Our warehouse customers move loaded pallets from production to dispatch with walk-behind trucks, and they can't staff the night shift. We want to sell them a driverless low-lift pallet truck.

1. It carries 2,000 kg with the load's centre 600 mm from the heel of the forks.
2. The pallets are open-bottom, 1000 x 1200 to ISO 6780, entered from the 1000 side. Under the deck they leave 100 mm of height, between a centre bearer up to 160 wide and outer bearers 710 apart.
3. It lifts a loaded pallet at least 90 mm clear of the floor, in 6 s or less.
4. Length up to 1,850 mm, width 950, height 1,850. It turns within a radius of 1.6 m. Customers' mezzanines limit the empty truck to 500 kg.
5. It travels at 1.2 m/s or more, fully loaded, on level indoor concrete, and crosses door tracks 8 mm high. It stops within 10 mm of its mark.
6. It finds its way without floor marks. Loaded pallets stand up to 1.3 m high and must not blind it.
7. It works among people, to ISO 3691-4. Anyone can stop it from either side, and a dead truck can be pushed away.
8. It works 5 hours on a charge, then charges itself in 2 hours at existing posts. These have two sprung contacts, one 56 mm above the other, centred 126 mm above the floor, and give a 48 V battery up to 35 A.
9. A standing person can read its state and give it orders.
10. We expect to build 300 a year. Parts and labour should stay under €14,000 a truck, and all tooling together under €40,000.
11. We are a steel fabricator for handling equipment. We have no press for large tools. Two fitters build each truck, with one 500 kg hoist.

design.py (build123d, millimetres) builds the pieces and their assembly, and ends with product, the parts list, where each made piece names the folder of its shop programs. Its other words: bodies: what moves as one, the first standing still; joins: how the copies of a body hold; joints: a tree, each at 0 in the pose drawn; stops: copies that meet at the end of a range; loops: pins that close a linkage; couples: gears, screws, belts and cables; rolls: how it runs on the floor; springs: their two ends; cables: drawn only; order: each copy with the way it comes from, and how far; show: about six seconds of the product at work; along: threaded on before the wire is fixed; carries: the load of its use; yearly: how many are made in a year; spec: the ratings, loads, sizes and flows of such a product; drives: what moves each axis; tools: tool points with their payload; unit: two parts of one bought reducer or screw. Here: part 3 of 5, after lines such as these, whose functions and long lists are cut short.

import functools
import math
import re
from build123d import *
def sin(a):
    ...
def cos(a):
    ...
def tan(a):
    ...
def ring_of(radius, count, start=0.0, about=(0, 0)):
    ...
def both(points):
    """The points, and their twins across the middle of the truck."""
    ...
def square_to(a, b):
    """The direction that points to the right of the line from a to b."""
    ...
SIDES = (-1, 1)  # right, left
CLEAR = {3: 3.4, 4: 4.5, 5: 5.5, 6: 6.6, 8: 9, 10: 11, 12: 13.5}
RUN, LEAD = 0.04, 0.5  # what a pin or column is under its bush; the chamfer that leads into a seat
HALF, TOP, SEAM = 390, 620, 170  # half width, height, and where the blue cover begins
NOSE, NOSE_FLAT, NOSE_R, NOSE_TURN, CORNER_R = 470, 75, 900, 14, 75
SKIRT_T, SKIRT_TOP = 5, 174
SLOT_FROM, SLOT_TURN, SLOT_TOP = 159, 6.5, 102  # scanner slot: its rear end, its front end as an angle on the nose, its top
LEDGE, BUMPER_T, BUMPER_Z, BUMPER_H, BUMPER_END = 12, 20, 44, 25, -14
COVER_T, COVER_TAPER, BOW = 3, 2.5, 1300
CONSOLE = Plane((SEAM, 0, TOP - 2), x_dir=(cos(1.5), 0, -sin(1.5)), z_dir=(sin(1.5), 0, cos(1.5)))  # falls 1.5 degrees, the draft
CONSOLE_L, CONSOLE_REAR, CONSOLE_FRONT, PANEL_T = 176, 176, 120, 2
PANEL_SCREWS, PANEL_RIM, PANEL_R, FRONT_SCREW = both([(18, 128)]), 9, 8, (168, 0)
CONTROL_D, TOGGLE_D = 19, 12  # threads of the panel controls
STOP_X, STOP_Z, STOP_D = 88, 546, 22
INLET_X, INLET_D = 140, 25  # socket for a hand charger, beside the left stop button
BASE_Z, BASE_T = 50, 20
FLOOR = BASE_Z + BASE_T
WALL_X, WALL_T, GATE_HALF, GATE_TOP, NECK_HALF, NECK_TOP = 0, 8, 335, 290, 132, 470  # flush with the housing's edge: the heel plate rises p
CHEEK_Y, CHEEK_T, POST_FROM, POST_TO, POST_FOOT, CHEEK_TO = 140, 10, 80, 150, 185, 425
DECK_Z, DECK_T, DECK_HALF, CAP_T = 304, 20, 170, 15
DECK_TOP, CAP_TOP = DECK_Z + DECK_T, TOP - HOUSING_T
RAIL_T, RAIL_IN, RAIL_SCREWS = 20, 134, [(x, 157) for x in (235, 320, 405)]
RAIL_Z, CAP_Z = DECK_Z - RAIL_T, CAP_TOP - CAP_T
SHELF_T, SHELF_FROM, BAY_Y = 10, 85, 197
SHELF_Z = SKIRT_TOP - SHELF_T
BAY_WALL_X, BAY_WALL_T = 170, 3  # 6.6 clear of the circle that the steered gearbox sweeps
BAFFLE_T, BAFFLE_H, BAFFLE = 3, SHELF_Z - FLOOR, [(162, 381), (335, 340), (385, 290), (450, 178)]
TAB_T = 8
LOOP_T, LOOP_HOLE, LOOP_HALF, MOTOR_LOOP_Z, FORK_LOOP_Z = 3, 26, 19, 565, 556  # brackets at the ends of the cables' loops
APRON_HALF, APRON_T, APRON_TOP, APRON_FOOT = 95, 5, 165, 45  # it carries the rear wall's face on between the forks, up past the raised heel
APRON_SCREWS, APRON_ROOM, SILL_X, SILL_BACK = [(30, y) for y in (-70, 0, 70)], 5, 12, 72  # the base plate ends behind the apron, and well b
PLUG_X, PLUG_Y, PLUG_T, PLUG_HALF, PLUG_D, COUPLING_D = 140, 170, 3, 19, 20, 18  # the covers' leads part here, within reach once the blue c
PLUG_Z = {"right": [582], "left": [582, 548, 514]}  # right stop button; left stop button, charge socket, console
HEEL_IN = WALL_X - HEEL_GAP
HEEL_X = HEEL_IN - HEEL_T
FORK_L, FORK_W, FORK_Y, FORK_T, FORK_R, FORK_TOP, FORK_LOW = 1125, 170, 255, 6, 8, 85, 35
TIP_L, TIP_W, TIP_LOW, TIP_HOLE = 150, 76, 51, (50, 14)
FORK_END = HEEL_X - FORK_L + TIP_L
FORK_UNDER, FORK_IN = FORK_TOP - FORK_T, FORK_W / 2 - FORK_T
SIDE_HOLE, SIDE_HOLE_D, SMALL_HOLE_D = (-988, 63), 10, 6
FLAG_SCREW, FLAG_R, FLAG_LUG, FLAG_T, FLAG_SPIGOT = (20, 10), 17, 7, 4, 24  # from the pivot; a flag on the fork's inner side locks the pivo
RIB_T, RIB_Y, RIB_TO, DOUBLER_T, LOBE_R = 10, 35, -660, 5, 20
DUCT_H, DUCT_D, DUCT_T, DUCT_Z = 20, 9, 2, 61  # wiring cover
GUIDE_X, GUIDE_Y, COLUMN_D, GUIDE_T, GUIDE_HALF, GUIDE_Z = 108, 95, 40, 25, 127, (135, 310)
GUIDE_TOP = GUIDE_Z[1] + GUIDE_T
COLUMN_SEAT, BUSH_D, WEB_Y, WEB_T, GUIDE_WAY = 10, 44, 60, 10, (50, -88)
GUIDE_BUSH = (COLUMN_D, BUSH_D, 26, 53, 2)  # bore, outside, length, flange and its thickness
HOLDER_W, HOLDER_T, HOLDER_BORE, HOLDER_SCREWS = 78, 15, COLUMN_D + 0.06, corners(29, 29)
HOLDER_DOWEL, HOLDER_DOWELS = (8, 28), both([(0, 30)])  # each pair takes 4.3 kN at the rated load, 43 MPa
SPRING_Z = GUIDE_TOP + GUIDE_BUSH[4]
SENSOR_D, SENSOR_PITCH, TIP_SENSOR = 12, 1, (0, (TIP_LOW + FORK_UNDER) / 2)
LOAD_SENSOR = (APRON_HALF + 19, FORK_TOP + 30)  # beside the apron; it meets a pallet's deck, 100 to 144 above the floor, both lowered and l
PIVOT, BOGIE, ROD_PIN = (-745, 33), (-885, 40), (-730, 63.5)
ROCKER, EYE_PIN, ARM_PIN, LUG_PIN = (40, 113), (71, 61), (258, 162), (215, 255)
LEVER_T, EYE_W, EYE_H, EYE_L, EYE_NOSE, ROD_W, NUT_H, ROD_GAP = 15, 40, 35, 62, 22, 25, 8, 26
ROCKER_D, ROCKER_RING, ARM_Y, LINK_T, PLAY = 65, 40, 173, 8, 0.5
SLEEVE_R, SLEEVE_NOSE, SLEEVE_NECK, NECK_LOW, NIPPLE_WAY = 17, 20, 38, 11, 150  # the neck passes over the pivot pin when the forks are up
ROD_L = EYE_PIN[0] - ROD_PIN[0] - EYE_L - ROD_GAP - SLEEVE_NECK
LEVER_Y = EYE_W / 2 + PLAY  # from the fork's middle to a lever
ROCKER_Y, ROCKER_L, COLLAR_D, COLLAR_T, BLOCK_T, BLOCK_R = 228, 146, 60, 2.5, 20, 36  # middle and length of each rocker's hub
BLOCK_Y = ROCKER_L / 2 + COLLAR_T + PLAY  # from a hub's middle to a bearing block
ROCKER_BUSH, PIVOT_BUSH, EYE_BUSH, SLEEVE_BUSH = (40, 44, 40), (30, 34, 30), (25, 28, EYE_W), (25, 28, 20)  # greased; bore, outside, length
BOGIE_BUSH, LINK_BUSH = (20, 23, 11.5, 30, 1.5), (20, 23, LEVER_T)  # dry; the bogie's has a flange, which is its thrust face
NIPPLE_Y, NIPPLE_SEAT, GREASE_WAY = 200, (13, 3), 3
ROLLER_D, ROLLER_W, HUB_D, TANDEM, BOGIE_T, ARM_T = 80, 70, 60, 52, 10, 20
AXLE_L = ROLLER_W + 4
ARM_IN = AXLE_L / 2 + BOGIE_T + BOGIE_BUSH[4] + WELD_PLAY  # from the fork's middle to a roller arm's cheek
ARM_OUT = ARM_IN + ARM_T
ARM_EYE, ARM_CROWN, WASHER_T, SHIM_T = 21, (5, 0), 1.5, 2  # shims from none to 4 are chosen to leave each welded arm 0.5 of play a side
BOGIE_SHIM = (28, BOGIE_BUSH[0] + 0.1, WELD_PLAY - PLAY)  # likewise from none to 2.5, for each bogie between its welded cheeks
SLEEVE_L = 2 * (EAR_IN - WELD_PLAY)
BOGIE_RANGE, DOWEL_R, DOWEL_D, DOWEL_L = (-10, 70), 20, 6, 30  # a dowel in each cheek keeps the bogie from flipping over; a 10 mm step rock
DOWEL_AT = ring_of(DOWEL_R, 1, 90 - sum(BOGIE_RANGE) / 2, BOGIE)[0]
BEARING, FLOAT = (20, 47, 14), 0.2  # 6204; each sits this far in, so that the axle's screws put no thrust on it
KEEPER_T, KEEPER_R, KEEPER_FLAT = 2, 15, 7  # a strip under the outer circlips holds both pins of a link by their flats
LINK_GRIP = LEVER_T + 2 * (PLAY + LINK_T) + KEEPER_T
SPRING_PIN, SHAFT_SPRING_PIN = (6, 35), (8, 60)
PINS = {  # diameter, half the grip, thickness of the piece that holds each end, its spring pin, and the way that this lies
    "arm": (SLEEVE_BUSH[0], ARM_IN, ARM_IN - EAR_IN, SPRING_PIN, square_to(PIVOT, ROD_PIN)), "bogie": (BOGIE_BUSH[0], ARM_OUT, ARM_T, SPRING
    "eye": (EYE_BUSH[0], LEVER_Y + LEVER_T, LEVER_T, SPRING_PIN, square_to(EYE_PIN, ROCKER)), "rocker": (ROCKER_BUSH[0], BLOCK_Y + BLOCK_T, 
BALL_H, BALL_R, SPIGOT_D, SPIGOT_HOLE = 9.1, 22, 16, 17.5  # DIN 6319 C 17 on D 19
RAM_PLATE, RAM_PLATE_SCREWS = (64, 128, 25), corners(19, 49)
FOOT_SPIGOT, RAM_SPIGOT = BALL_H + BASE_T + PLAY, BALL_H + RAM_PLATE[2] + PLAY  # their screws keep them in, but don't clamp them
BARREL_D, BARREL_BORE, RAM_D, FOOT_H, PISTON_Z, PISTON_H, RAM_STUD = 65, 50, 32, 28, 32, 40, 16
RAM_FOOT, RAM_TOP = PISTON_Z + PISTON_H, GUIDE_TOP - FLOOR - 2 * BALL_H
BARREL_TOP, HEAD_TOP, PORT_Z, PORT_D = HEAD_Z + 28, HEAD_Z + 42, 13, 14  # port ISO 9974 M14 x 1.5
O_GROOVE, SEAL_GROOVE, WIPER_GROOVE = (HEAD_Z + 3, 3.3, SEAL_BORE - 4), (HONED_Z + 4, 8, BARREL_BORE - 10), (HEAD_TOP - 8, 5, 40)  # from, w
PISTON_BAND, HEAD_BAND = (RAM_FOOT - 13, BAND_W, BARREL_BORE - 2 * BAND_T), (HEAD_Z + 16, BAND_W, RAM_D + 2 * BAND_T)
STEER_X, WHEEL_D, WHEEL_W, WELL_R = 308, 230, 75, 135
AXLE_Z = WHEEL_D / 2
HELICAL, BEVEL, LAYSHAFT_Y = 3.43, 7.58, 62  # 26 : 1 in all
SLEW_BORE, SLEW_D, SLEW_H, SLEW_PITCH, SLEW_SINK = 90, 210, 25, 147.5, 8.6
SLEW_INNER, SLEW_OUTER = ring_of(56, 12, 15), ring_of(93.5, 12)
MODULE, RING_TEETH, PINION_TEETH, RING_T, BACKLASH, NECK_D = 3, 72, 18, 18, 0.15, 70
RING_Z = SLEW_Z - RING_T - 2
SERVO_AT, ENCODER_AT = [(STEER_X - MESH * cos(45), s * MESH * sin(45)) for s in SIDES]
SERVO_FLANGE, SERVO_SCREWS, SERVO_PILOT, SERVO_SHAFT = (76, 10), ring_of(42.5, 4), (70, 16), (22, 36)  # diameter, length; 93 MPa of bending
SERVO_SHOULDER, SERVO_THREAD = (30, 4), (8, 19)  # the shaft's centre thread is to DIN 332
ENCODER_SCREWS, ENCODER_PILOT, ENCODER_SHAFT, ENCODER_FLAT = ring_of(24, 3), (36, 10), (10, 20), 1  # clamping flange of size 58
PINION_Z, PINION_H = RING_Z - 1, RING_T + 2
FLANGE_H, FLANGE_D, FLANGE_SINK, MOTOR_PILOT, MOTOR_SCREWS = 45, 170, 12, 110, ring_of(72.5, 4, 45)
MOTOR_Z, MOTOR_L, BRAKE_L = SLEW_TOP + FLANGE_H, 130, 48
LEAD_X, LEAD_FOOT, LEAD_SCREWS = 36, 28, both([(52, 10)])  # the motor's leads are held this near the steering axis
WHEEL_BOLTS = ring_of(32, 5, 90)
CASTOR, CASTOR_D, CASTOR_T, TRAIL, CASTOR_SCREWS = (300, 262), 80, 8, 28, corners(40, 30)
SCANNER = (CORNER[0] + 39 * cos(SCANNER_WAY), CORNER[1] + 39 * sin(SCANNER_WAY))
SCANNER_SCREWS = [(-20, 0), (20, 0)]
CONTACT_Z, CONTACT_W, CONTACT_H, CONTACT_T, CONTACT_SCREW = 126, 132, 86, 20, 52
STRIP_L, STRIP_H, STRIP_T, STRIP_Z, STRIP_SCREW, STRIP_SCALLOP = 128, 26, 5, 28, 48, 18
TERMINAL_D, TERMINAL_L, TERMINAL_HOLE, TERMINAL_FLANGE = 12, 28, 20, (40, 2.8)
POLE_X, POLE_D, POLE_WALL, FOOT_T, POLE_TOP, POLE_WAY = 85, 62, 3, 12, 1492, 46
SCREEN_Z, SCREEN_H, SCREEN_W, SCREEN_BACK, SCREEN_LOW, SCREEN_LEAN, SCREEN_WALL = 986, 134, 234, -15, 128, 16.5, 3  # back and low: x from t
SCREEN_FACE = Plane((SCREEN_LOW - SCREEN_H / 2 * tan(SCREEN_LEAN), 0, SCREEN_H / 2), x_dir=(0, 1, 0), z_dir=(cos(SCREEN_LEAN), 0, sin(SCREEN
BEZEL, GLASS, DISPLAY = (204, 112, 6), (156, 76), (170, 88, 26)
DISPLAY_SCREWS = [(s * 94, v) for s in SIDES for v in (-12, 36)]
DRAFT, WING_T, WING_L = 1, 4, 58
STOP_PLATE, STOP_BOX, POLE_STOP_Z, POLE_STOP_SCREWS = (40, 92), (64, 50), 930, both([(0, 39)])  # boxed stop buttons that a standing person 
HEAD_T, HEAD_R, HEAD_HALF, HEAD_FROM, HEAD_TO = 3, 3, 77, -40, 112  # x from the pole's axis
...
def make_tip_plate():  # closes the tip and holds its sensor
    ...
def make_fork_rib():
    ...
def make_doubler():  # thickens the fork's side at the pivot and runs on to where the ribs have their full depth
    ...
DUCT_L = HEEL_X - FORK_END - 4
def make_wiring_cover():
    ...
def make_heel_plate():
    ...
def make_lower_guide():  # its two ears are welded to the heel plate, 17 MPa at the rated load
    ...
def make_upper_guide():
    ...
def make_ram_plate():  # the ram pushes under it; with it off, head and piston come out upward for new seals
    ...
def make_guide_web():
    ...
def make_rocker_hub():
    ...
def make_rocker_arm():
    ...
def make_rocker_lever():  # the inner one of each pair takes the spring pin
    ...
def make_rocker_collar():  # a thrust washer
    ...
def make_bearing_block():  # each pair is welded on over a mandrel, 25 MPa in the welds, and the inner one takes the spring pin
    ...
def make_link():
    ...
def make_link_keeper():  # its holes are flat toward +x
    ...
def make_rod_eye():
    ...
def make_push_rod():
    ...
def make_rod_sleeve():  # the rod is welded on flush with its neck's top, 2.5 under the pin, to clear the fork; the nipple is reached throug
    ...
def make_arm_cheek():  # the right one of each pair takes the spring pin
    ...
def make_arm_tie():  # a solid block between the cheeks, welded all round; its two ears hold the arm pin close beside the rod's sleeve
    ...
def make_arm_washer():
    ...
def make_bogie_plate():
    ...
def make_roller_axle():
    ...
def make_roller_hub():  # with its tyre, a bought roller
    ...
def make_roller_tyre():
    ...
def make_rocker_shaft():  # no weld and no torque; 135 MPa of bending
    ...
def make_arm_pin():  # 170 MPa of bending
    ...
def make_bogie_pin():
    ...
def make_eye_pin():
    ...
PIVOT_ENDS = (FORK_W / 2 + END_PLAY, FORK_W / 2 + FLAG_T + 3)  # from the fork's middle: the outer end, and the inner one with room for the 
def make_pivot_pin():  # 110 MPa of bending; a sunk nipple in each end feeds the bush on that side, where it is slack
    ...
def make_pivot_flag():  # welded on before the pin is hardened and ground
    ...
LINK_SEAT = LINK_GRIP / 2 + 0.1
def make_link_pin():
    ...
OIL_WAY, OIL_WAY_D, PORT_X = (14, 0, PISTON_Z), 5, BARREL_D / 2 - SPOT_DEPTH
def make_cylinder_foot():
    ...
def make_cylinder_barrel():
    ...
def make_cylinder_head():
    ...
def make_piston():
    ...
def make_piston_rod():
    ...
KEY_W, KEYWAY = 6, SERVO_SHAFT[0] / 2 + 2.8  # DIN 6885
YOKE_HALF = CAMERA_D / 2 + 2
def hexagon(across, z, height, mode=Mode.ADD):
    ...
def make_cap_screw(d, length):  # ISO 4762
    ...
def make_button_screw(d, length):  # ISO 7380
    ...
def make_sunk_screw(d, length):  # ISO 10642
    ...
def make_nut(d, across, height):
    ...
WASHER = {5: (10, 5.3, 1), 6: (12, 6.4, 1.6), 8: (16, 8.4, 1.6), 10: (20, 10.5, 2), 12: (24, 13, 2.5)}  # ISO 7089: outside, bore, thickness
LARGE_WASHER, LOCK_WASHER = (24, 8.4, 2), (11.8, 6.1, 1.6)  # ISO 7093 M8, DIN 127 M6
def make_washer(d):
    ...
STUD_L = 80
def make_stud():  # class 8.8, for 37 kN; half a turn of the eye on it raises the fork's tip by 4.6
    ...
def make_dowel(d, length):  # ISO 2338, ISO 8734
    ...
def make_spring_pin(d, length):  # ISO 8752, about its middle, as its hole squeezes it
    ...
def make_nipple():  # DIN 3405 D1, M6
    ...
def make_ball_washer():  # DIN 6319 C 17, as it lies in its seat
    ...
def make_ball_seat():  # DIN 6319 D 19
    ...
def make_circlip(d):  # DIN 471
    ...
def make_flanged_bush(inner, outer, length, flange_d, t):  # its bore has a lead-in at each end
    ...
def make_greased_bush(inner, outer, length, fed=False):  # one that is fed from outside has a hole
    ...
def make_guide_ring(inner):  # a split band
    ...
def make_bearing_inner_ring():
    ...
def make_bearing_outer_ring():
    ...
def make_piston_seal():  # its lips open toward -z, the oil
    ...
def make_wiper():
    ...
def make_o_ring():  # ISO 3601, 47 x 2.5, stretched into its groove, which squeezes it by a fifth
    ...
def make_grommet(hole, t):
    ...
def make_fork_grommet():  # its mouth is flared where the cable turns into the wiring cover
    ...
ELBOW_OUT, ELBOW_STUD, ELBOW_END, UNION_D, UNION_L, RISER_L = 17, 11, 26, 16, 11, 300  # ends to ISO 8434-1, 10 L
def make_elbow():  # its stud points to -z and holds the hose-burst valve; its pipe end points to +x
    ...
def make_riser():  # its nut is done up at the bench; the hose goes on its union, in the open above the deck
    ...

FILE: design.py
# ---- Bought units of the drive, the gearbox about the steering axis with the floor at z = 0
def make_slew_outer_ring():
    p, h, c = SLEW_PITCH / 2 + 0.05, 7, SLEW_H / 2
    with BuildPart() as ring:
        add(turned([(p + 0.2, 0), (SLEW_D / 2, 0), (SLEW_D / 2, SLEW_H), (p + 0.2, SLEW_H), (p + 0.2, c + h - 0.2), (p + h, c), (p + 0.2, c - h + 0.2)]))
        for x, y in SLEW_OUTER:
            bore(CLEAR[8], (x, y, 0), (0, 0, 1), SLEW_H)
            bore(14, (x, y, 0), (0, 0, 1), SLEW_SINK)
    return ring.part


def make_slew_inner_ring():  # the crossed rollers are drawn as a ridge on it
    p, h, c = SLEW_PITCH / 2, 7, SLEW_H / 2
    with BuildPart() as ring:
        add(turned([(SLEW_BORE / 2, 0), (p, 0), (p, c - h), (p + h, c), (p, c + h), (p, SLEW_H), (SLEW_BORE / 2, SLEW_H)]))
        for x, y in SLEW_INNER:
            bore(CLEAR[8], (x, y, 0), (0, 0, 1), SLEW_H)
    return ring.part


HELICAL_Z, HELICAL_R, CROWN_R, HUB_Y = WHEEL_D + 7, LAYSHAFT_Y / (1 + HELICAL), 68, 22


def make_gearbox_housing():
    with BuildPart() as housing:
        with BuildSketch(Plane.XY.offset(WHEEL_D + 3)):
            strap((0, 0), 68, (0, LAYSHAFT_Y), 55)
        extrude(amount=RING_Z - WHEEL_D - 7)
        rod(136, (0, 0, RING_Z), (0, 0, -1), 5)
        with BuildSketch(Plane.XZ.offset(-42)):
            strap((0, AXLE_Z), 78, (0, WHEEL_D - 14), 36)
        extrude(amount=-60)
        rod(NECK_D - RUN, (0, 0, RING_Z), (0, 0, 1), 33)
        bore(24 + RUN, (0, 0, HELICAL_Z), (0, 0, 1), 70)
        bore(2 * HELICAL_R + 4, (0, 0, HELICAL_Z - 1), (0, 0, 1), 12)
        bore(2 * (LAYSHAFT_Y - HELICAL_R) + 3, (0, LAYSHAFT_Y, HELICAL_Z - 1), (0, 0, 1), 12)
        bore(20 + RUN, (0, LAYSHAFT_Y, AXLE_Z + 45), (0, 0, 1), HELICAL_Z - AXLE_Z - 45)
        bore(2 * CROWN_R + 4, (0, 51, AXLE_Z), (0, 1, 0), 36)
        bore(40 + RUN, (0, 40, AXLE_Z), (0, 1, 0), 57.5)
        for x, y in SLEW_INNER:
            bore(8, (x, y, RING_Z), (0, 0, -1), 13.5)
    return housing.part


def make_gearbox_input():  # gears are drawn at their pitch surfaces
    with BuildPart() as shaft:
        rod(2 * HELICAL_R - 0.4, (0, 0, HELICAL_Z), (0, 0, 1), 10)
        rod(24, (0, 0, HELICAL_Z), (0, 0, 1), 60)
        rod(40, (0, 0, RING_Z + 34), (0, 0, 1), 40)
        bore(22, (0, 0, MOTOR_Z - 47), (0, 0, 1), 40)
        block(0, 13.8, -3, 3, MOTOR_Z - 47, MOTOR_Z, Mode.SUBTRACT)
    return shaft.part


def make_gearbox_layshaft():
    top, wheel = AXLE_Z + CROWN_R, LAYSHAFT_Y - HELICAL_R - 0.2
    return turned([(0, top - 18), (6.6, top - 18), (9, top), (9, top + 3), (10, top + 3), (10, HELICAL_Z), (wheel, HELICAL_Z), (wheel, HELICAL_Z + 10), (0, HELICAL_Z + 10)])


def make_gearbox_output():  # along z, which lies along the axle
    with BuildPart() as shaft:
        add(turned([(0, 10), (20, 10), (20, HUB_Y), (45, HUB_Y), (45, 41.7), (20, 41.7), (20, 69), (CROWN_R - 18, 69), (CROWN_R, 71.4), (CROWN_R, 86.7), (20, 86.7), (20, 97), (0, 97)]))
        for x, y in WHEEL_BOLTS:
            bore(10, (x, y, HUB_Y), (0, 0, 1), 20)
    return shaft.part


def make_drive_wheel():
    r, w = WHEEL_D / 2, WHEEL_W / 2
    with BuildPart() as wheel:
        add(turned([(20.05, 10), (82, 10), (90, -w), (r - 4, -w), (r, 4 - w), (r, w - 4), (r - 4, w), (90, w), (84, HUB_Y), (20.05, HUB_Y)]))
        for x, y in WHEEL_BOLTS:
            bore(CLEAR[10], (x, y, 10), (0, 0, 1), HUB_Y - 10)
    return wheel.part


MOTOR_SOCKETS, MOTOR_SOCKET_Z = [(86, 0), (70, 0)], 112  # power; encoder and brake


def make_motor_stator():
    with BuildPart() as stator:
        with BuildSketch():
            Rectangle(130, 130)
            Circle(83, mode=Mode.INTERSECT)
            holes(CLEAR[8], MOTOR_SCREWS)
        extrude(amount=12)
        rod(MOTOR_PILOT - RUN, (0, 0, 0), (0, 0, -1), 3.5)
        rod(124, (0, 0, 12), (0, 0, 1), MOTOR_L - 12)
        block(50, 96, -22, 22, 60, MOTOR_SOCKET_Z - 10)
        for (x, y), d in zip(MOTOR_SOCKETS, (18, 12)):
            rod(d, (x, y, MOTOR_SOCKET_Z), (0, 0, -1), 10)
        bore(72, (0, 0, 14), (0, 0, 1), MOTOR_L - 28)
        bore(22 + RUN, (0, 0, -4), (0, 0, 1), MOTOR_L + 4)
    return stator.part


def make_motor_rotor():  # with its key
    with BuildPart() as rotor:
        rod(22, (0, 0, -45), (0, 0, 1), MOTOR_L + BRAKE_L + 57)
        rod(71, (0, 0, 14.3), (0, 0, 1), MOTOR_L - 28.6)
        block(0, 13.5, -3, 3, -43, -18)
    return rotor.part


def make_brake_coil():
    with BuildPart() as coil:
        add(turned([(54, 0), (64, 0), (64, BRAKE_L - 2), (62, BRAKE_L), (15, BRAKE_L), (15, 16), (53, 16), (53, 15.7), (22, 15.7), (22, 9.2), (54, 9.2)]))
        for x, y in LEAD_SCREWS:
            bore(5, (x, y, BRAKE_L), (0, 0, -1), 10)
        with BuildSketch(Plane.XY.offset(BRAKE_L - 16)):  # the bail that releases it by hand, and latches, so that a dead truck can be pushed
            Circle(68)
            holes(2 * 65, [(0, 0)])
            span(-80, 6, -80, 80, mode=Mode.INTERSECT)
            span(-86, -66, -6, 6)
            for s in SIDES:
                span(-6, 6, s * 60, s * 66)
        extrude(amount=10)
    return coil.part


def make_brake_disc():
    return turned([(11, 0.1), (52, 0.1), (52, 9.1), (19, 9.1), (19, 15), (11, 15)])


def make_motor_encoder():
    return turned([(11.05, 0), (32, 0), (32, 18), (28, 22), (0, 22), (0, 13), (11.05, 13)])


SERVO_SOCKETS, SERVO_H, ENCODER_H = [(0, -16), (0, 14)], 200, 56


def make_servo_case():
    side, t = SERVO_FLANGE
    with BuildPart() as case:
        with BuildSketch():
            RectangleRounded(side, side, 7, rotation=45)
            holes(CLEAR[6], SERVO_SCREWS)
        extrude(amount=t)
        rod(SERVO_PILOT[0] - RUN, (0, 0, 90), (0, 0, -1), 90 + SERVO_PILOT[1])
        with BuildSketch(Plane.XY.offset(90)):
            RectangleRounded(60, 60, 14, rotation=45)
        extrude(amount=SERVO_H - 98)
        for x, y in SERVO_SOCKETS:
            rod(14, (x, y, SERVO_H), (0, 0, -1), 8)
        bore(SERVO_SHOULDER[0] + RUN, (0, 0, 20.2), (0, 0, -1), 40)
    return case.part


def make_encoder_case():
    with BuildPart() as case:
        rod(58, (0, 0, 0), (0, 0, 1), ENCODER_H - 8)
        rod(ENCODER_PILOT[0] - RUN, (0, 0, 0), (0, 0, -1), ENCODER_PILOT[1])
        rod(12, (0, 0, ENCODER_H), (0, 0, -1), 8)
        bore(ENCODER_SHAFT[0] + RUN, (0, 0, 20.2), (0, 0, -1), 40)
        for x, y in ENCODER_SCREWS:
            bore(4, (x, y, 0), (0, 0, 1), 7)
    return case.part


SERVO_END = -SERVO_PILOT[1] - SERVO_SHOULDER[1] - SERVO_SHAFT[1]


def make_servo_shaft():  # with its key
    r, collar, shoulder = SERVO_SHAFT[0] / 2 - 0.01, SERVO_SHOULDER[0] / 2, SERVO_END + SERVO_SHAFT[1]
    with BuildPart() as shaft:
        add(turned([(0, SERVO_END), (r - LEAD, SERVO_END), (r, SERVO_END + LEAD), (r, shoulder), (collar, shoulder), (collar, 20), (0, 20)]))
        block(0, KEYWAY - 0.3, 0.015 - KEY_W / 2, KEY_W / 2 - 0.015, SERVO_END + 2, shoulder - 2)
        tapped(SERVO_THREAD[0], (0, 0, SERVO_END), (0, 0, 1), SERVO_THREAD[1])
    return shaft.part


def make_encoder_shaft():
    d, end = ENCODER_SHAFT[0], -ENCODER_PILOT[1] - ENCODER_SHAFT[1]
    with BuildPart() as shaft:
        rod(d - 0.02, (0, 0, end), (0, 0, 1), 20 - end)
        block(-d, d, d / 2 - ENCODER_FLAT, d, end, end + 18, Mode.SUBTRACT)
    return shaft.part


def make_castor_plate():
    with BuildPart() as top:
        with BuildSketch(Plane.XY.offset(SHELF_Z)):
            RectangleRounded(100, 80, 8)
            holes(CLEAR[8], CASTOR_SCREWS)
        extrude(amount=-CASTOR_T)
        rod(70, (0, 0, SHELF_Z), (0, 0, -1), 16)
        bore(24 + RUN, (0, 0, SHELF_Z - 16), (0, 0, 1), 9)
        bore(34, (0, 0, SHELF_Z - 7), (0, 0, 1), 7)
    return top.part


def make_castor_fork():  # drawn in one, with its spring loaded and without its travel
    crown, axle = SHELF_Z - 16.05, (-TRAIL, CASTOR_D / 2)
    with BuildPart() as fork:
        rod(70, (0, 0, crown), (0, 0, -1), 8)
        rod(24, (0, 0, crown), (0, 0, 1), 9.1)
        rod(32, (0, 0, crown + 9.1), (0, 0, 1), 5)
        for s in SIDES:
            with BuildSketch(Plane.XZ.offset(s * 20.5)):
                strap(axle, 13, (30, 78), 11)
                polygon([(19, 78), (41, 78), (26, crown - 4), (-10, crown - 4)])
            extrude(amount=2, both=True)
        rod(12, (axle[0], -22.5, axle[1]), (0, 1, 0), 45)
        block(-26, 30, -20, 20, 86, 91)
        rod(20, (-10, 0, 90), (0, 0, 1), crown - 94)
        for turn in range(6):
            rod(30, (-10, 0, 93 + 8 * turn), (0, 0, 1), 4.5)
    return fork.part


def make_castor_wheel():
    r = CASTOR_D / 2
    return turned([(6.02, -18.3), (12, -18.3), (12, -16), (r - 3, -16), (r, -13), (r, 13), (r - 3, 16), (12, 16), (12, 18.3), (6.02, 18.3)])


# ---- Bought electrics and hydraulics
@functools.cache
def make_unit(name):
    """A cased unit on two ears, with the sockets on its lid."""
    (width, length, depth), sockets = UNITS[name]
    with BuildPart() as unit:
        with BuildSketch():
            RectangleRounded(min(width, 40) - 4, length + 4 * EAR, 4)
            holes(CLEAR[4], [(0, s * (length / 2 + EAR)) for s in SIDES])
        extrude(amount=EAR_T)
        with BuildSketch():
            RectangleRounded(width, length, 3)
        extrude(amount=depth)
        for x, y in sockets.values():
            rod(SOCKET_D, (x, y, depth), (0, 0, 1), SOCKET_H)
        if width > 100:  # cooling ribs
            for k in range(6):
                x = 9 * k - 46
                block(x, x + 4, 8 - length / 2, length / 2 - (8 if name == "computer" else 42), depth - 8, depth, Mode.SUBTRACT)
        if name == "horn":
            bore(26, (-7, 7, depth), (0, 0, -1), 12)
    return unit.part


BATTERY_POSTS = [(-110, -35), (-60, -35), (-15, -35), (-30, 10)]  # plus, minus, CAN, charge port


def make_battery():
    with BuildPart() as battery:
        with BuildSketch():
            for x, y in BATTERY_SCREWS:
                span(x - 16, x + 16, 0, y + math.copysign(11, y), 5)
            holes(CLEAR[8], BATTERY_SCREWS)
        extrude(amount=5)
        with BuildSketch():
            RectangleRounded(*BATTERY[:2], 12)
        extrude(amount=BATTERY[2])
        for x, y in BATTERY_POSTS:
            rod(18, (x, y, BATTERY[2]), (0, 0, 1), 10)
        block(20, 120, -26, -14, BATTERY[2], BATTERY[2] + 26)  # handle
        block(30, 110, -26, -14, BATTERY[2], BATTERY[2] + 18, Mode.SUBTRACT)
    return battery.part


PACK_PORT, PACK_POSTS, PACK_VALVE = (34, 46, 105), [(0, 170, 25), (0, 170, 55)], (-20, 0, 110)


def make_power_pack():  # motor above, tank below, valves in the block between
    with BuildPart() as pack:
        block(-50, 50, -27, 27, 0, 90)
        rod(84, (0, 27, 45), (0, 1, 0), 135)
        rod(88, (0, -27, 45), (0, -1, 0), 119)
        rod(30, (0, 0, 90), (0, 0, 1), 34)
        rod(12, PACK_VALVE, (1, 0, 0), 10)
        block(PACK_PORT[0] - 9, PACK_PORT[0] + 9, 4, 22, 90, PACK_PORT[2] + 9)  # the port's elbow stands clear of motor and plate
        rod(UNION_D, PACK_PORT, (0, -1, 0), 24)
        for post in PACK_POSTS:
            rod(12, post, (0, -1, 0), 8)
        for x, y in PACK_SCREWS:
            bore(CLEAR[8], (x, y, 0), (0, 0, 1), 90)
    return pack.part


def make_io_board():
    with BuildSketch() as flat:
        RectangleRounded(*BOARD_SIZE, 3)
        holes(3.2, BOARD_SCREWS)
    return plate(flat, BOARD_T)


LID_DEPTH = 2 * STANDOFF_H + BOARD_T - 1


def make_board_lid():  # a window gives each plug its place
    x, y = [size / 2 for size in BOARD_SIZE]
    with BuildPart() as lid:
        with BuildSketch():
            span(-x - 1, x + 1, -y - 1, y + 1)
            holes(CLEAR[3], BOARD_SCREWS)
            for u, v, rows, columns in BOARD_PLUGS.values():
                with Locations((u, v)):
                    RectangleRounded(3 * columns + 10, 3 * rows + 11, 1.5, mode=Mode.SUBTRACT)
        extrude(amount=LID_T)
        for a, b in (((x + 1, 1 - y), (x + 1, y - 1)), ((x - 1, y + 1), (1 - x, y + 1)), ((-x - 1, y - 1), (-x - 1, 1 - y)), ((1 - x, -y - 1), (x - 1, -y - 1))):
            with BuildSketch(mode=Mode.PRIVATE) as side:
                span(0, math.dist(a, b), 0, LID_DEPTH - LID_T)
            flange(a, b, LID_T, LID_T, side.sketch)
    return lid.part


PLUG_BACK, PLUG_FRONT, PLUG_L = 24, (3, 13), 50  # the socket's length behind its flange, its coupling thread, and the plug's far end


def make_lead_socket():
    with BuildPart() as socket_:
        add(turned([(0, -PLUG_BACK), (8, -PLUG_BACK), (8, -10), (PLUG_D / 2, -10), (PLUG_D / 2, 0), (COUPLING_D / 2, 0), (COUPLING_D / 2, PLUG_FRONT[1]), (0, PLUG_FRONT[1])]))
        hexagon(24, 0, PLUG_FRONT[0])
    return socket_.part


def make_lead_plug():
    near, face = PLUG_FRONT[0] + 2, PLUG_FRONT[1]
    return turned([(0, face), (COUPLING_D / 2, face), (COUPLING_D / 2, near), (12, near), (12, 20), (9.5, 20), (9.5, PLUG_L - 8), (7, PLUG_L), (0, PLUG_L)])


def make_aerial():
    with BuildPart() as aerial:
        Box(*AERIAL, align=DOWN)
    return aerial.part


SENSOR_BACK, LIMIT_L = 20, CHEEK_Y + CHEEK_T - GUIDE_HALF - 2

@functools.cache
def make_sensor(length):
    with BuildPart() as sensor:
        rod(SENSOR_D, (0, 0, 0), (0, 0, -1), length)
        hexagon(17, 0, 4)
        rod(10, (0, 0, 4), (0, 0, 1), SENSOR_BACK - 4)
    return sensor.part


# ---- Bought units that show
def make_bumper():
    with BuildPart() as edge:
        with BuildSketch():
            add(plan(LEDGE + BUMPER_T, BUMPER_END))
            add(plan(LEDGE, BUMPER_END - 1), mode=Mode.SUBTRACT)
        extrude(amount=BUMPER_H)
        outer = plan(LEDGE + BUMPER_T, BUMPER_END).wire()
        fillet([e for e in edge.edges() if e.center().X > 0 and outer.distance_to((e @ 0.5) - Vector(0, 0, (e @ 0.5).Z)) < 0.01 and abs((e % 0.5).Z) < 0.1], 9)
    return edge.part


def make_scanner():  # hangs head down under the shelf
    body = SHELF_Z - SLOT_TOP + 2
    with BuildPart() as scanner:
        add(turned([(0, 0), (29, 0), (29, 2 - body), (27, -body), (23, -body), (20, FLOOR + 3 - SHELF_Z), (0, FLOOR + 3 - SHELF_Z)]))
        rod(12, (0, 0, 0), (0, 0, 1), SOCKET_H)
        for x, y in SCANNER_SCREWS:
            bore(4, (x, y, 0), (0, 0, -1), 9)
    return scanner.part


CONTROL_L, STOP_L = 26, 40


def make_stop_button():
    return turned([(0, -STOP_L), (10.5, -STOP_L), (10.5, -14), (STOP_D / 2, -14), (STOP_D / 2, 0), (18, 0), (18, 5), (20, 6), (20, 25), (18, 27), (0, 27.5)])


def make_pole_stop_box():  # on two ears; its cables leave through the back
    side, depth = STOP_BOX
    with BuildPart() as part:
        with BuildSketch():
            RectangleRounded(*STOP_PLATE, 4)
            holes(CLEAR[4], POLE_STOP_SCREWS)
        extrude(amount=EAR_T)
        with BuildSketch():
            RectangleRounded(side, side, 6)
        extrude(amount=depth)
    return part.part


def make_pole_stop_head():
    return turned([(0, 0), (14, 0), (14, 6), (20, 6), (20, 22), (18, 24), (0, 24)])


INLET_L = 24


def make_charge_socket():  # with its cap on
    return turned([(0, -INLET_L), (11, -INLET_L), (11, -14), (INLET_D / 2, -14), (INLET_D / 2, 0), (17, 0), (17, 3), (15, 3), (15, 8), (14, 9), (0, 9)])


def control(d, head):
    return turned([(0, -CONTROL_L), (d / 2 - 1, -CONTROL_L), (d / 2 - 1, -14), (d / 2, -14), (d / 2, 0), *head])


def make_push_button():
    return control(CONTROL_D, [(13, 0), (13, 1.5), (11, 3), (8, 3), (8, 2.5), (7.5, 2.5), (7.5, 3.5), (0, 3.5)])


def make_raised_button():
    return control(CONTROL_D, [(14, 0), (14, 9), (13, 11), (10, 11), (10, 16), (9, 17), (0, 17.5)])


def make_key_switch():
    with BuildPart() as switch:
        add(control(CONTROL_D, [(14, 0), (14, 10), (11, 13), (0, 13)]))
        block(-4, 4, -1.5, 1.5, 13, 18)
        rod(18, (0, -2, 24), (0, 1, 0), 4)
    return switch.part


def make_toggle_switch():
    return control(TOGGLE_D, [(12, 0), (12, 10), (7, 14), (7, 20), (2, 22), (3, 42), (0, 44)])


def make_display():
    with BuildPart() as display:
        with BuildSketch():
            RectangleRounded(*BEZEL[:2], 5)
        extrude(amount=BEZEL[2])
        chamfer(display.faces().sort_by(Axis.Z)[-1].edges(), 1)
        with BuildSketch():
            RectangleRounded(*DISPLAY[:2], 3)
        extrude(amount=-DISPLAY[2])
        block(-GLASS[0] / 2, GLASS[0] / 2, -GLASS[1] / 2, GLASS[1] / 2, BEZEL[2] - 3, BEZEL[2], Mode.SUBTRACT)
        rod(12, (0, 0, -DISPLAY[2]), (0, 0, -1), SOCKET_H)
        for x, y in DISPLAY_SCREWS:
            bore(3, (x, y, 0), (0, 0, 1), BEZEL[2] - 0.4)
    return display.part


def make_display_glass():
    with BuildPart() as glass:
        Box(*GLASS, 1.5, align=UP)
    return glass.part


LIDAR_FOOT, LIDAR_WINDOW, LIDAR_DROP = 3.5, 36, 34


def make_lidar_base():
    with BuildPart() as base:
        with BuildSketch():
            RectangleRounded(78, 78, 8)
            holes(3, LIDAR_SCREWS)
        extrude(amount=LIDAR_FOOT)
        rod(60, (0, 0, 0), (0, 0, -1), LIDAR_DROP - SOCKET_H)
        rod(12, (0, 0, 0), (0, 0, -1), LIDAR_DROP)
    return base.part


def make_lidar_window():
    return turned([(0, 0), (35, 0), (32.5, LIDAR_WINDOW), (0, LIDAR_WINDOW)])


def make_lidar_cap():
    with BuildPart() as cap:
        with BuildSketch(Plane.XZ):
            with BuildLine():
                Polyline((0, 11), (0, 0), (40, 0), (40, 4))
                RadiusArc((40, 4), (0, 11), -118)
            make_face()
        revolve(axis=Axis.Z)
    return cap.part


LAMP_BASE, LAMP_STEM = 11, 14


def make_lamp_base():
    with BuildPart() as base:
        with BuildSketch():
            RectangleRounded(74, 50, 23)
        extrude(amount=LAMP_BASE)
        rod(LAMP_D, (0, 0, 0), (0, 0, -1), LAMP_STEM)
    return base.part


def make_lamp_lens():
    with BuildPart() as lens:
        with BuildSketch():
            RectangleRounded(70, 48, 22)
        extrude(amount=12)
        fillet(lens.faces().sort_by(Axis.Z)[-1].edges(), 4)
    return lens.part


CAMERA_BACK = 26


def make_camera():  # it looks along z, and tilts about y
    with BuildPart() as camera:
        Cylinder(CAMERA_D / 2, 40)
        block(-CAMERA_D, -CAMERA_FLAT, -CAMERA_D, CAMERA_D, -20, 20, Mode.SUBTRACT)
        fillet(camera.edges().filter_by(Axis.Z).group_by(Axis.X)[0], 12)
        fillet([e for face in camera.faces().filter_by(Plane.XY) for e in face.edges()], 7)
        rod(20, (0, -YOKE_HALF, 0), (0, 1, 0), 2 * YOKE_HALF)
        rod(10, (0, 0, 0), (0, 0, -1), CAMERA_BACK)
        for s in SIDES:
            rod(26, (10, s * 14, 20), (0, 0, 1), 3)
            bore(20, (10, s * 14, 23), (0, 0, -1), 5)
            bore(5, (0, s * YOKE_HALF, 0), (0, -s, 0), 10)
    return camera.part


# ---- Where the copies stand
X, Y, Z = Vector(1, 0, 0), Vector(0, 1, 0), Vector(0, 0, 1)


def at(x, y, z, way=Z, x_dir=None):
    """A place whose z axis points that way."""
    return Plane((x, y, z), x_dir=x_dir or (Y if abs(way.X) > 0.9 else X), z_dir=way).location


def across(point, y, t):
    """For a piece drawn as seen from the right, t thick, with its middle at y."""
    return Location((point[0], y + t / 2, point[1]), (90, 0, 0))


def outward(point, y, s):
    return at(point[0], y, point[1], Y * s)


def on(place, points, z=0, down=False):
    return [place * Location((x, y, z), (180 * down, 0, 0)) for x, y in points]


def flipped(z, t):
    """A flat piece drawn for the left side: its right and its left copy."""
    return [Location((0, 0, z + t), (180, 0, 0)), Location((0, 0, z))]


def units(name):
    face, table = (POWER_FACE, ON_POWER) if name in ON_POWER else (WALL_FACE, ON_WALL)
    return [face.location * Location((u, v, 0), (0, 0, turn)) for u, v, turn in table[name]]


def in_plane(point, y):
    return [point[0], y, point[1]]


def upright(way):
    """A direction that is given as seen from the right."""
    return Vector(in_plane(way, 0)).normalized()


def pins(kind):
    return [at(*in_plane(point, y), Y * s, upright(PINS[kind][4])) for point, y, s in PIN_SPOTS[kind]]


def locks(kind):
    """The spring pins in the cross holes of those pins."""
    _, half, held, _, _ = PINS[kind]
    return [place * at(0, 0, held / 2 - half, X) for place in pins(kind)]


FORKS, HUBS = [[s * y for s in SIDES] for y in (FORK_Y, ROCKER_Y)]
PAIRS, HUB_ENDS = [[(y, s) for y in middles for s in SIDES] for middles in (FORKS, HUBS)]  # each side of each fork, and of each rocker
ROLLERS = [((BOGIE[0] + k * TANDEM, BOGIE[1]), y) for y in FORKS for k in SIDES]
PIN_SPOTS = {  # place, middle, and the side that it comes from
    "arm": [(ROD_PIN, y, 1) for y in FORKS], "bogie": [(BOGIE, y, 1) for y in FORKS], "eye": [(EYE_PIN, s * FORK_Y, s) for s in SIDES], "rocker": [(ROCKER, s * ROCKER_Y, s) for s in SIDES]}
PIVOT_PINS = [at(*in_plane(PIVOT, s * FORK_Y), Y * -s, upright(FLAG_SCREW)) for s in SIDES]
LINK_SPOTS, FLAT_WAY = [(p, s) for s in SIDES for p in (LUG_PIN, ARM_PIN)], upright(square_to(ARM_PIN, LUG_PIN))
LINK_PINS = [at(*in_plane(p, s * (ARM_Y + KEEPER_T / 2)), Y * s, FLAT_WAY) for p, s in LINK_SPOTS]
KEEPERS = [at(*in_plane([(a + b) / 2 for a, b in zip(LUG_PIN, ARM_PIN)], s * (ARM_Y + LINK_GRIP / 2 - KEEPER_T / 2)), Y * s, FLAT_WAY) for s in SIDES]
ROD_END, SLEEVE_NIPPLE = EYE_PIN[0] - EYE_L - ROD_GAP, upright((cos(NIPPLE_WAY), sin(NIPPLE_WAY)))
TIP_X = FORK_END + 4 - TIP_L
HOME, STEER, CYLINDER, POLE = Location(), Location((STEER_X, 0, 0)), Location((GUIDE_X, 0, FLOOR + BALL_H)), Location((POLE_X, 0, 0))
RAM_HEAD = Location((GUIDE_X, 0, GUIDE_TOP))
BALL_SEATS, SPIGOT_ENDS = [at(GUIDE_X, 0, FLOOR), at(GUIDE_X, 0, GUIDE_TOP, -Z)], [CYLINDER * at(0, 0, -FOOT_SPIGOT, -Z), CYLINDER * at(0, 0, RAM_TOP + RAM_SPIGOT)]
HOLDERS = on(HOME, COLUMNS, CAP_Z - HOLDER_T)
AXLE_AT, MOTOR, BRAKE = at(STEER_X, 0, AXLE_Z, Y), Location((STEER_X, 0, MOTOR_Z)), Location((STEER_X, 0, BRAKE_TOP))
SERVO, ENCODER = [Location((*p, DECK_TOP)) for p in (SERVO_AT, ENCODER_AT)]
SERVO_PINION, ENCODER_PINION = [Location((*p, PINION_Z), (0, 0, turn + 180 / PINION_TEETH)) for p, turn in ((SERVO_AT, 45), (ENCODER_AT, -45))]
CASTORS = [Location((x, y, 0)) for x, y in both([CASTOR])]
SCANNERS = [Location((SCANNER[0], s * SCANNER[1], SHELF_Z), (0, 0, 90 + 90 * s)) for s in SIDES]
CONTACTS, BATTERY_ON = at(NOSE, 0, CONTACT_Z, X), Location((*BATTERY_AT, SKIRT_TOP))
TERMINALS = [CONTACTS * at(0, s * STRIP_Z, CONTACT_T - TERMINAL_L, -Z, -X) for s in SIDES]  # the sleeves' inner ends
PACK, BOARD = POWER_FACE.location * Location(PACK_AT), WALL_FACE.location * Location((*BOARD_AT, STANDOFF_H))
PANEL, SCREEN = CONSOLE.location * Location((0, 0, PANEL_T)), Location((POLE_X, 0, SCREEN_Z))
DISPLAY_ON, LIDAR = SCREEN * SCREEN_FACE.location, Location((POLE_X + LIDAR_X, 0, HOOD_TOP))
AERIAL_ON = SCREEN * Location((AERIAL_X, 0, SCREEN_H - SCREEN_WALL - (AERIAL_X - SCREEN_BACK) * tan(DRAFT)), (0, DRAFT, 0))
LAMPS = [outward((POLE_X + LAMP_X, LAMP_Z), s * (HEAD_HALF + HOOD_T), s) for s in SIDES]
CAMERA = Location((POLE_X + CAMERA_X, 0, CAMERA_Z), (0, 90 + CAMERA_TILT, 0))
YOKE = at(POLE_X + YOKE_X, 0, POLE_TOP - HOOD_T)
HOOD_SCREWS = [outward((POLE_X + x, HEAD_SCREW_Z), s * (HEAD_HALF + HOOD_T), s) for s in SIDES for x in HEAD_SCREW_X]
STOPS, INLET = [stop_seat(s).location for s in SIDES], stop_seat(1, INLET_X).location
POLE_STOPS = [outward((POLE_X, POLE_STOP_Z), s * (POLE_D / 2 + TAB_T), s) for s in SIDES]
TIP_SENSORS = [at(TIP_X + FORK_T, y, TIP_SENSOR[1], X) for y in FORKS]
HEEL_SENSOR, LIMITS = at(HEEL_IN, *LOAD_SENSOR, X), [outward(p, CHEEK_Y + CHEEK_T, 1) for p in LIMIT_AT]
MOTOR_LOOP, LEAD_LOOP = [at(x, 0, MOTOR_LOOP_Z, X, -Z) for x in (SEAM - 2 - LOOP_T, STEER_X + LEAD_X)]
FORK_LOOP = Location((*GUIDE_WAY, FORK_LOOP_Z))
LEAD_SOCKETS = RIGHT_STOP_PLUG, LEFT_STOP_PLUG, CHARGE_PLUG, CONSOLE_PLUG = [at(PLUG_X, s * PLUG_Y, z, X) for s, heights in zip(SIDES, PLUG_Z.values()) for z in heights]
ELBOW = CYLINDER * at(PORT_X, 0, PORT_Z, X, Z)
RISER = ELBOW * at(ELBOW_END, 0, ELBOW_OUT, X, Z)


def put(part, places):
    return [place * part for place in places]


if __name__ == "__main__":
    assembly = Compound(children=[
        # Chassis
        Location((0, 0, BASE_Z)) * make_base_plate(),  # Base plate-1
        at(WALL_X, 0, 0, X) * make_rear_wall(),  # Rear wall-1
        *put(make_cheek(), [across((0, 0), s * (CHEEK_Y + CHEEK_T / 2), CHEEK_T) for s in SIDES]),  # Cheek
        at(BAY_WALL_X, 0, 0, X) * make_bay_wall(),  # Bay wall-1
        *put(make_deck_rail(), flipped(RAIL_Z, RAIL_T)),  # Deck rail
        Location((0, 0, CAP_Z)) * make_cap(),  # Cap-1
        *put(make_link_lug(), [across(LUG_PIN, s * ARM_Y, LEVER_T) for s in SIDES]),  # Link lug
        *put(make_shelf(), flipped(SHELF_Z, SHELF_T)),  # Shelf
        *put(make_baffle(), flipped(FLOOR + BAFFLE_H / 2, 0)),  # Baffle
        HOME * make_skirt(),  # Skirt-1
        *put(make_console_tab(), on(CONSOLE.location, [(0, v) for _, v in PANEL_SCREWS], -COVER_T - TAB_T)),  # Console tab
        MOTOR_LOOP * make_motor_cable_bracket(),  # Motor cable bracket-1
        FORK_LOOP * make_fork_cable_bracket(),  # Fork cable bracket-1
        at(PLUG_X, -PLUG_Y, 0, -X, -Y) * make_right_plug_bracket(),  # Right plug bracket-1
        at(PLUG_X - PLUG_T, PLUG_Y, 0, X) * make_left_plug_bracket(),  # Left plug bracket-1
        Location((0, 0, BASE_Z - APRON_T)) * make_apron(),  # Apron-1
        *put(make_button_screw(8, 20), on(HOME, APRON_SCREWS, BASE_Z - APRON_T, True)),  # Apron screw
        *put(make_grommet(LOOP_HOLE, LOOP_T), [MOTOR_LOOP, FORK_LOOP, LEAD_LOOP]),  # Loop grommet
        *put(make_guide_column(), on(HOME, COLUMNS, FLOOR - COLUMN_SEAT)),  # Guide column
        *put(make_cap_screw(10, 25), on(HOME, COLUMNS, BASE_Z, True)),  # Column screw
        *put(make_column_holder(), HOLDERS),  # Column holder
        *put(make_washer(8), [p for place in HOLDERS for p in on(place, HOLDER_SCREWS, 0, True)]),  # Holder washer
        *put(make_cap_screw(8, 30), [p for place in HOLDERS for p in on(place, HOLDER_SCREWS, -WASHER[8][2], True)]),  # Holder screw
        *put(make_dowel(*HOLDER_DOWEL), [p for place in HOLDERS for p in on(place, HOLDER_DOWELS, (HOLDER_T + CAP_T - HOLDER_DOWEL[1]) / 2)]),  # Holder dowel
        *put(make_return_spring(), on(HOME, COLUMNS, SPRING_Z)),  # Return spring
        Location((0, 0, BUMPER_Z)) * make_bumper(),  # Bumper-1
        # Fork frame
        at(HEEL_X, 0, 0, X) * make_heel_plate(),  # Heel plate-1
        *put(make_fork(), [at(HEEL_X, y, FORK_UNDER) for y in FORKS]),  # Fork
        *put(make_fork_tip(), [at(FORK_END, y, FORK_UNDER) for y in FORKS]),  # Fork tip
        *put(make_tip_plate(), [at(TIP_X, y, 0, X) for y in FORKS]),  # Tip plate
        *put(make_fork_rib(), [across((0, 0), y + s * (RIB_Y + RIB_T / 2), RIB_T) for y, s in PAIRS]),  # Fork rib
        *put(make_doubler(), [across(PIVOT, y + s * (FORK_IN - DOUBLER_T / 2), DOUBLER_T) for y, s in PAIRS]),  # Doubler
        *put(make_wiring_cover(), [at(HEEL_X - DUCT_L, s * (FORK_Y - FORK_W / 2 - DUCT_D), DUCT_Z, X, Z * -s) for s in SIDES]),  # Wiring cover
        *put(make_fork_grommet(), [outward(SIDE_HOLE, s * (FORK_Y - FORK_IN), s) for s in SIDES]),  # Fork grommet
        Location((0, 0, GUIDE_Z[0])) * make_lower_guide(),  # Lower guide-1
        Location((0, 0, GUIDE_Z[1])) * make_upper_guide(),  # Upper guide-1
        *put(make_guide_web(), [across((0, 0), s * (WEB_Y + WEB_T / 2), WEB_T) for s in SIDES]),  # Guide web
        *put(make_flanged_bush(*GUIDE_BUSH), on(HOME, COLUMNS, GUIDE_Z[0], True) + on(HOME, COLUMNS, GUIDE_TOP)),  # Guide bush
        RAM_HEAD * make_ram_plate(),  # Ram plate-1
        *put(make_washer(12), on(RAM_HEAD, RAM_PLATE_SCREWS, RAM_PLATE[2])),  # Ram plate washer
        *put(make_cap_screw(12, 50), on(RAM_HEAD, RAM_PLATE_SCREWS, RAM_PLATE[2] + WASHER[12][2])),  # Ram plate screw
        # Rockers and links
        *put(make_rocker_hub(), [at(ROCKER[0], s * ROCKER_Y, ROCKER[1], Y * s, -Z) for s in SIDES]),  # Rocker hub
        *put(make_rocker_arm(), [across(ROCKER, s * ARM_Y, LEVER_T) for s in SIDES]),  # Rocker arm
        *put(make_rocker_lever(), [across(ROCKER, y + s * (LEVER_Y + LEVER_T / 2), LEVER_T) for y, s in PAIRS]),  # Rocker lever
        *put(make_greased_bush(*ROCKER_BUSH), [outward(ROCKER, y + s * ROCKER_L / 2, -s) for y, s in HUB_ENDS]),  # Rocker bush
        *put(make_nipple(), [at(ROCKER[0], s * NIPPLE_Y, ROCKER[1] - ROCKER_D / 2, -Z) for s in SIDES]),  # Hub nipple
        *put(make_rocker_collar(), [outward(ROCKER, y + s * (BLOCK_Y - COLLAR_T), s) for y, s in HUB_ENDS]),  # Rocker collar
        *put(make_bearing_block(), [outward(ROCKER, y + s * BLOCK_Y, s) for y, s in HUB_ENDS]),  # Bearing block
        *put(make_rocker_shaft(), pins("rocker")),  # Rocker shaft
        *put(make_spring_pin(*SHAFT_SPRING_PIN), locks("rocker")),  # Shaft spring pin
        *put(make_link(), [across(LUG_PIN, s * ARM_Y + k * (LEVER_T + LINK_T + 2 * PLAY) / 2, LINK_T) for s in SIDES for k in SIDES]),  # Link
        *put(tube(LINK_BUSH[1], LINK_BUSH[0], LEVER_T), [across(p, s * ARM_Y, LEVER_T) for p, s in LINK_SPOTS]),  # Link bush
        *put(make_link_pin(), LINK_PINS),  # Link pin
        *put(make_link_keeper(), KEEPERS),  # Link keeper
        *put(make_circlip(LINK_BUSH[0]), [place * at(0, 0, s * (LINK_SEAT + 0.05), Z * s) for place in LINK_PINS for s in SIDES]),  # Link circlip
        # Push rods
        *put(make_rod_sleeve(), [across(ROD_PIN, y, SLEEVE_L) for y in FORKS]),  # Rod sleeve
        *put(make_greased_bush(*SLEEVE_BUSH), [outward(ROD_PIN, y + s * SLEEVE_L / 2, -s) for y, s in PAIRS]),  # Sleeve bush
        *put(make_nipple(), [at(*in_plane(ring_of(SLEEVE_NOSE, 1, NIPPLE_WAY, ROD_PIN)[0], y), SLEEVE_NIPPLE, Y) for y in FORKS]),  # Sleeve nipple
        *put(make_push_rod(), [at(ROD_END - ROD_L, y, EYE_PIN[1], X) for y in FORKS]),  # Push rod
        *put(make_stud(), [at(ROD_END + (ROD_GAP + STUD_L) / 2, y, EYE_PIN[1], X) for y in FORKS]),  # Rod stud
        *put(make_nut(16, 24, NUT_H), [at(x, y, EYE_PIN[1], X) for y in FORKS for x in (ROD_END, ROD_END + ROD_GAP - NUT_H)]),  # Lock nut
        *put(make_rod_eye(), [across(EYE_PIN, y, EYE_W) for y in FORKS]),  # Rod eye
        *put(make_greased_bush(*EYE_BUSH, fed=True), [across(EYE_PIN, y, EYE_W) for y in FORKS]),  # Eye bush
        *put(make_nipple(), [at(EYE_PIN[0] + EYE_NOSE, y, EYE_PIN[1], X) for y in FORKS]),  # Eye nipple
        *put(make_eye_pin(), pins("eye")),  # Eye pin
        *put(make_spring_pin(*SPRING_PIN), locks("eye")),  # Eye spring pin
        # Roller arms, bogies and rollers
        *put(make_arm_cheek(), [across(PIVOT, y + s * (ARM_IN + ARM_T / 2), ARM_T) for y, s in PAIRS]),  # Arm cheek
        *put(make_arm_tie(), [across(PIVOT, y, 2 * ARM_IN) for y in FORKS]),  # Arm tie
        *put(make_greased_bush(*PIVOT_BUSH), [outward(PIVOT, y + s * ARM_OUT, -s) for y, s in PAIRS]),  # Pivot bush
        *put(make_flanged_bush(*BOGIE_BUSH), [outward(BOGIE, y + s * (AXLE_L / 2 + BOGIE_T), s) for y, s in PAIRS]),  # Bogie bush
        *put(make_dowel(DOWEL_D, DOWEL_L), [outward(DOWEL_AT, y + s * ARM_OUT, -s) for y, s in PAIRS]),  # Bogie stop
        *put(make_arm_washer(), [outward(PIVOT, y + s * (FORK_IN - DOUBLER_T - SHIM_T), -s) for y, s in PAIRS]),  # Arm washer
        *put(tube(42, PIVOT_BUSH[0] + 0.1, SHIM_T), [outward(PIVOT, y + s * (FORK_IN - DOUBLER_T), -s) for y, s in PAIRS]),  # Arm shim
        *put(tube(*BOGIE_SHIM), [outward(BOGIE, y + s * ARM_IN, -s) for y, s in PAIRS]),  # Bogie shim
        *put(make_pivot_pin(), PIVOT_PINS),  # Pivot pin
        *put(make_pivot_flag(), [place * at(0, 0, FORK_W / 2) for place in PIVOT_PINS]),  # Pivot flag
        *put(make_button_screw(6, 10), [place * at(math.hypot(*FLAG_SCREW), 0, FORK_W / 2 + FLAG_T) for place in PIVOT_PINS]),  # Flag screw
        *put(make_nipple(), [place * at(0, 0, s * (end - NIPPLE_SEAT[1]), Z * s) for place in PIVOT_PINS for s, end in zip(SIDES, PIVOT_ENDS)]),  # Pivot nipple
        *put(make_arm_pin(), pins("arm")),  # Arm pin
        *put(make_spring_pin(*SPRING_PIN), locks("arm")),  # Arm spring pin
        *put(make_bogie_pin(), pins("bogie")),  # Bogie pin
        *put(make_spring_pin(*SPRING_PIN), locks("bogie")),  # Bogie spring pin
        *put(make_bogie_plate(), [at(BOGIE[0], y + s * AXLE_L / 2, BOGIE[1], Y * s, X * -s) for y, s in PAIRS]),  # Bogie plate
        *put(make_roller_axle(), [across(p, y, AXLE_L) for p, y in ROLLERS]),  # Roller axle
        *put(make_sunk_screw(10, 25), [outward(p, y + s * (AXLE_L / 2 + BOGIE_T), s) for p, y in ROLLERS for s in SIDES]),  # Axle screw
        *put(tube(28, 20.1, 2), [outward(p, y + s * ROLLER_W / 2, s) for p, y in ROLLERS for s in SIDES]),  # Roller shim
        *put(make_bearing_inner_ring(), [outward(p, y + s * (ROLLER_W / 2 - FLOAT), -s) for p, y in ROLLERS for s in SIDES]),  # Bearing inner ring
        *put(make_bearing_outer_ring(), [outward(p, y + s * (ROLLER_W / 2 - FLOAT), -s) for p, y in ROLLERS for s in SIDES]),  # Bearing outer ring
        *put(make_roller_hub(), [across(p, y, ROLLER_W) for p, y in ROLLERS]),  # Roller hub
        *put(make_roller_tyre(), [across(p, y, ROLLER_W) for p, y in ROLLERS]),  # Roller tyre
        # Lift cylinder and power pack
        CYLINDER * make_cylinder_foot(),  # Cylinder foot-1
        CYLINDER * make_cylinder_barrel(),  # Cylinder barrel-1
        CYLINDER * make_cylinder_head(),  # Cylinder head-1
        CYLINDER * make_piston(),  # Piston-1
        CYLINDER * make_piston_rod(),  # Piston rod-1
        CYLINDER * Location((0, 0, O_GROOVE[0] + O_GROOVE[1] / 2)) * make_o_ring(),  # Head O-ring-1
        CYLINDER * Location((0, 0, SEAL_GROOVE[0])) * make_piston_seal(),  # Piston seal-1
        CYLINDER * Location((0, 0, WIPER_GROOVE[0])) * make_wiper(),  # Wiper-1
        CYLINDER * Location((0, 0, PISTON_BAND[0] + 0.1)) * make_guide_ring(PISTON_BAND[2]),  # Piston guide ring-1
        CYLINDER * Location((0, 0, HEAD_BAND[0] + 0.1)) * make_guide_ring(RAM_D + RUN),  # Rod guide ring-1

        ELBOW * make_elbow(),  # Oil elbow-1
        RISER * make_riser(),  # Riser pipe-1
        *put(make_ball_seat(), BALL_SEATS),  # Ball seat
        *put(make_ball_washer(), BALL_SEATS),  # Ball washer
        *put(tube(*LARGE_WASHER), SPIGOT_ENDS),  # Spigot washer
        SPIGOT_ENDS[0] * at(0, 0, LARGE_WASHER[2]) * make_cap_screw(8, 16),  # Cylinder screw-1
        SPIGOT_ENDS[1] * at(0, 0, LARGE_WASHER[2]) * make_cap_screw(8, 16),  # Ram screw-1
        PACK * make_power_pack(),  # Power pack-1
        *put(make_washer(8), on(PACK, PACK_SCREWS, 90)),  # Pack washer
        *put(make_cap_screw(8, 100), on(PACK, PACK_SCREWS, 90 + WASHER[8][2])),  # Pack screw
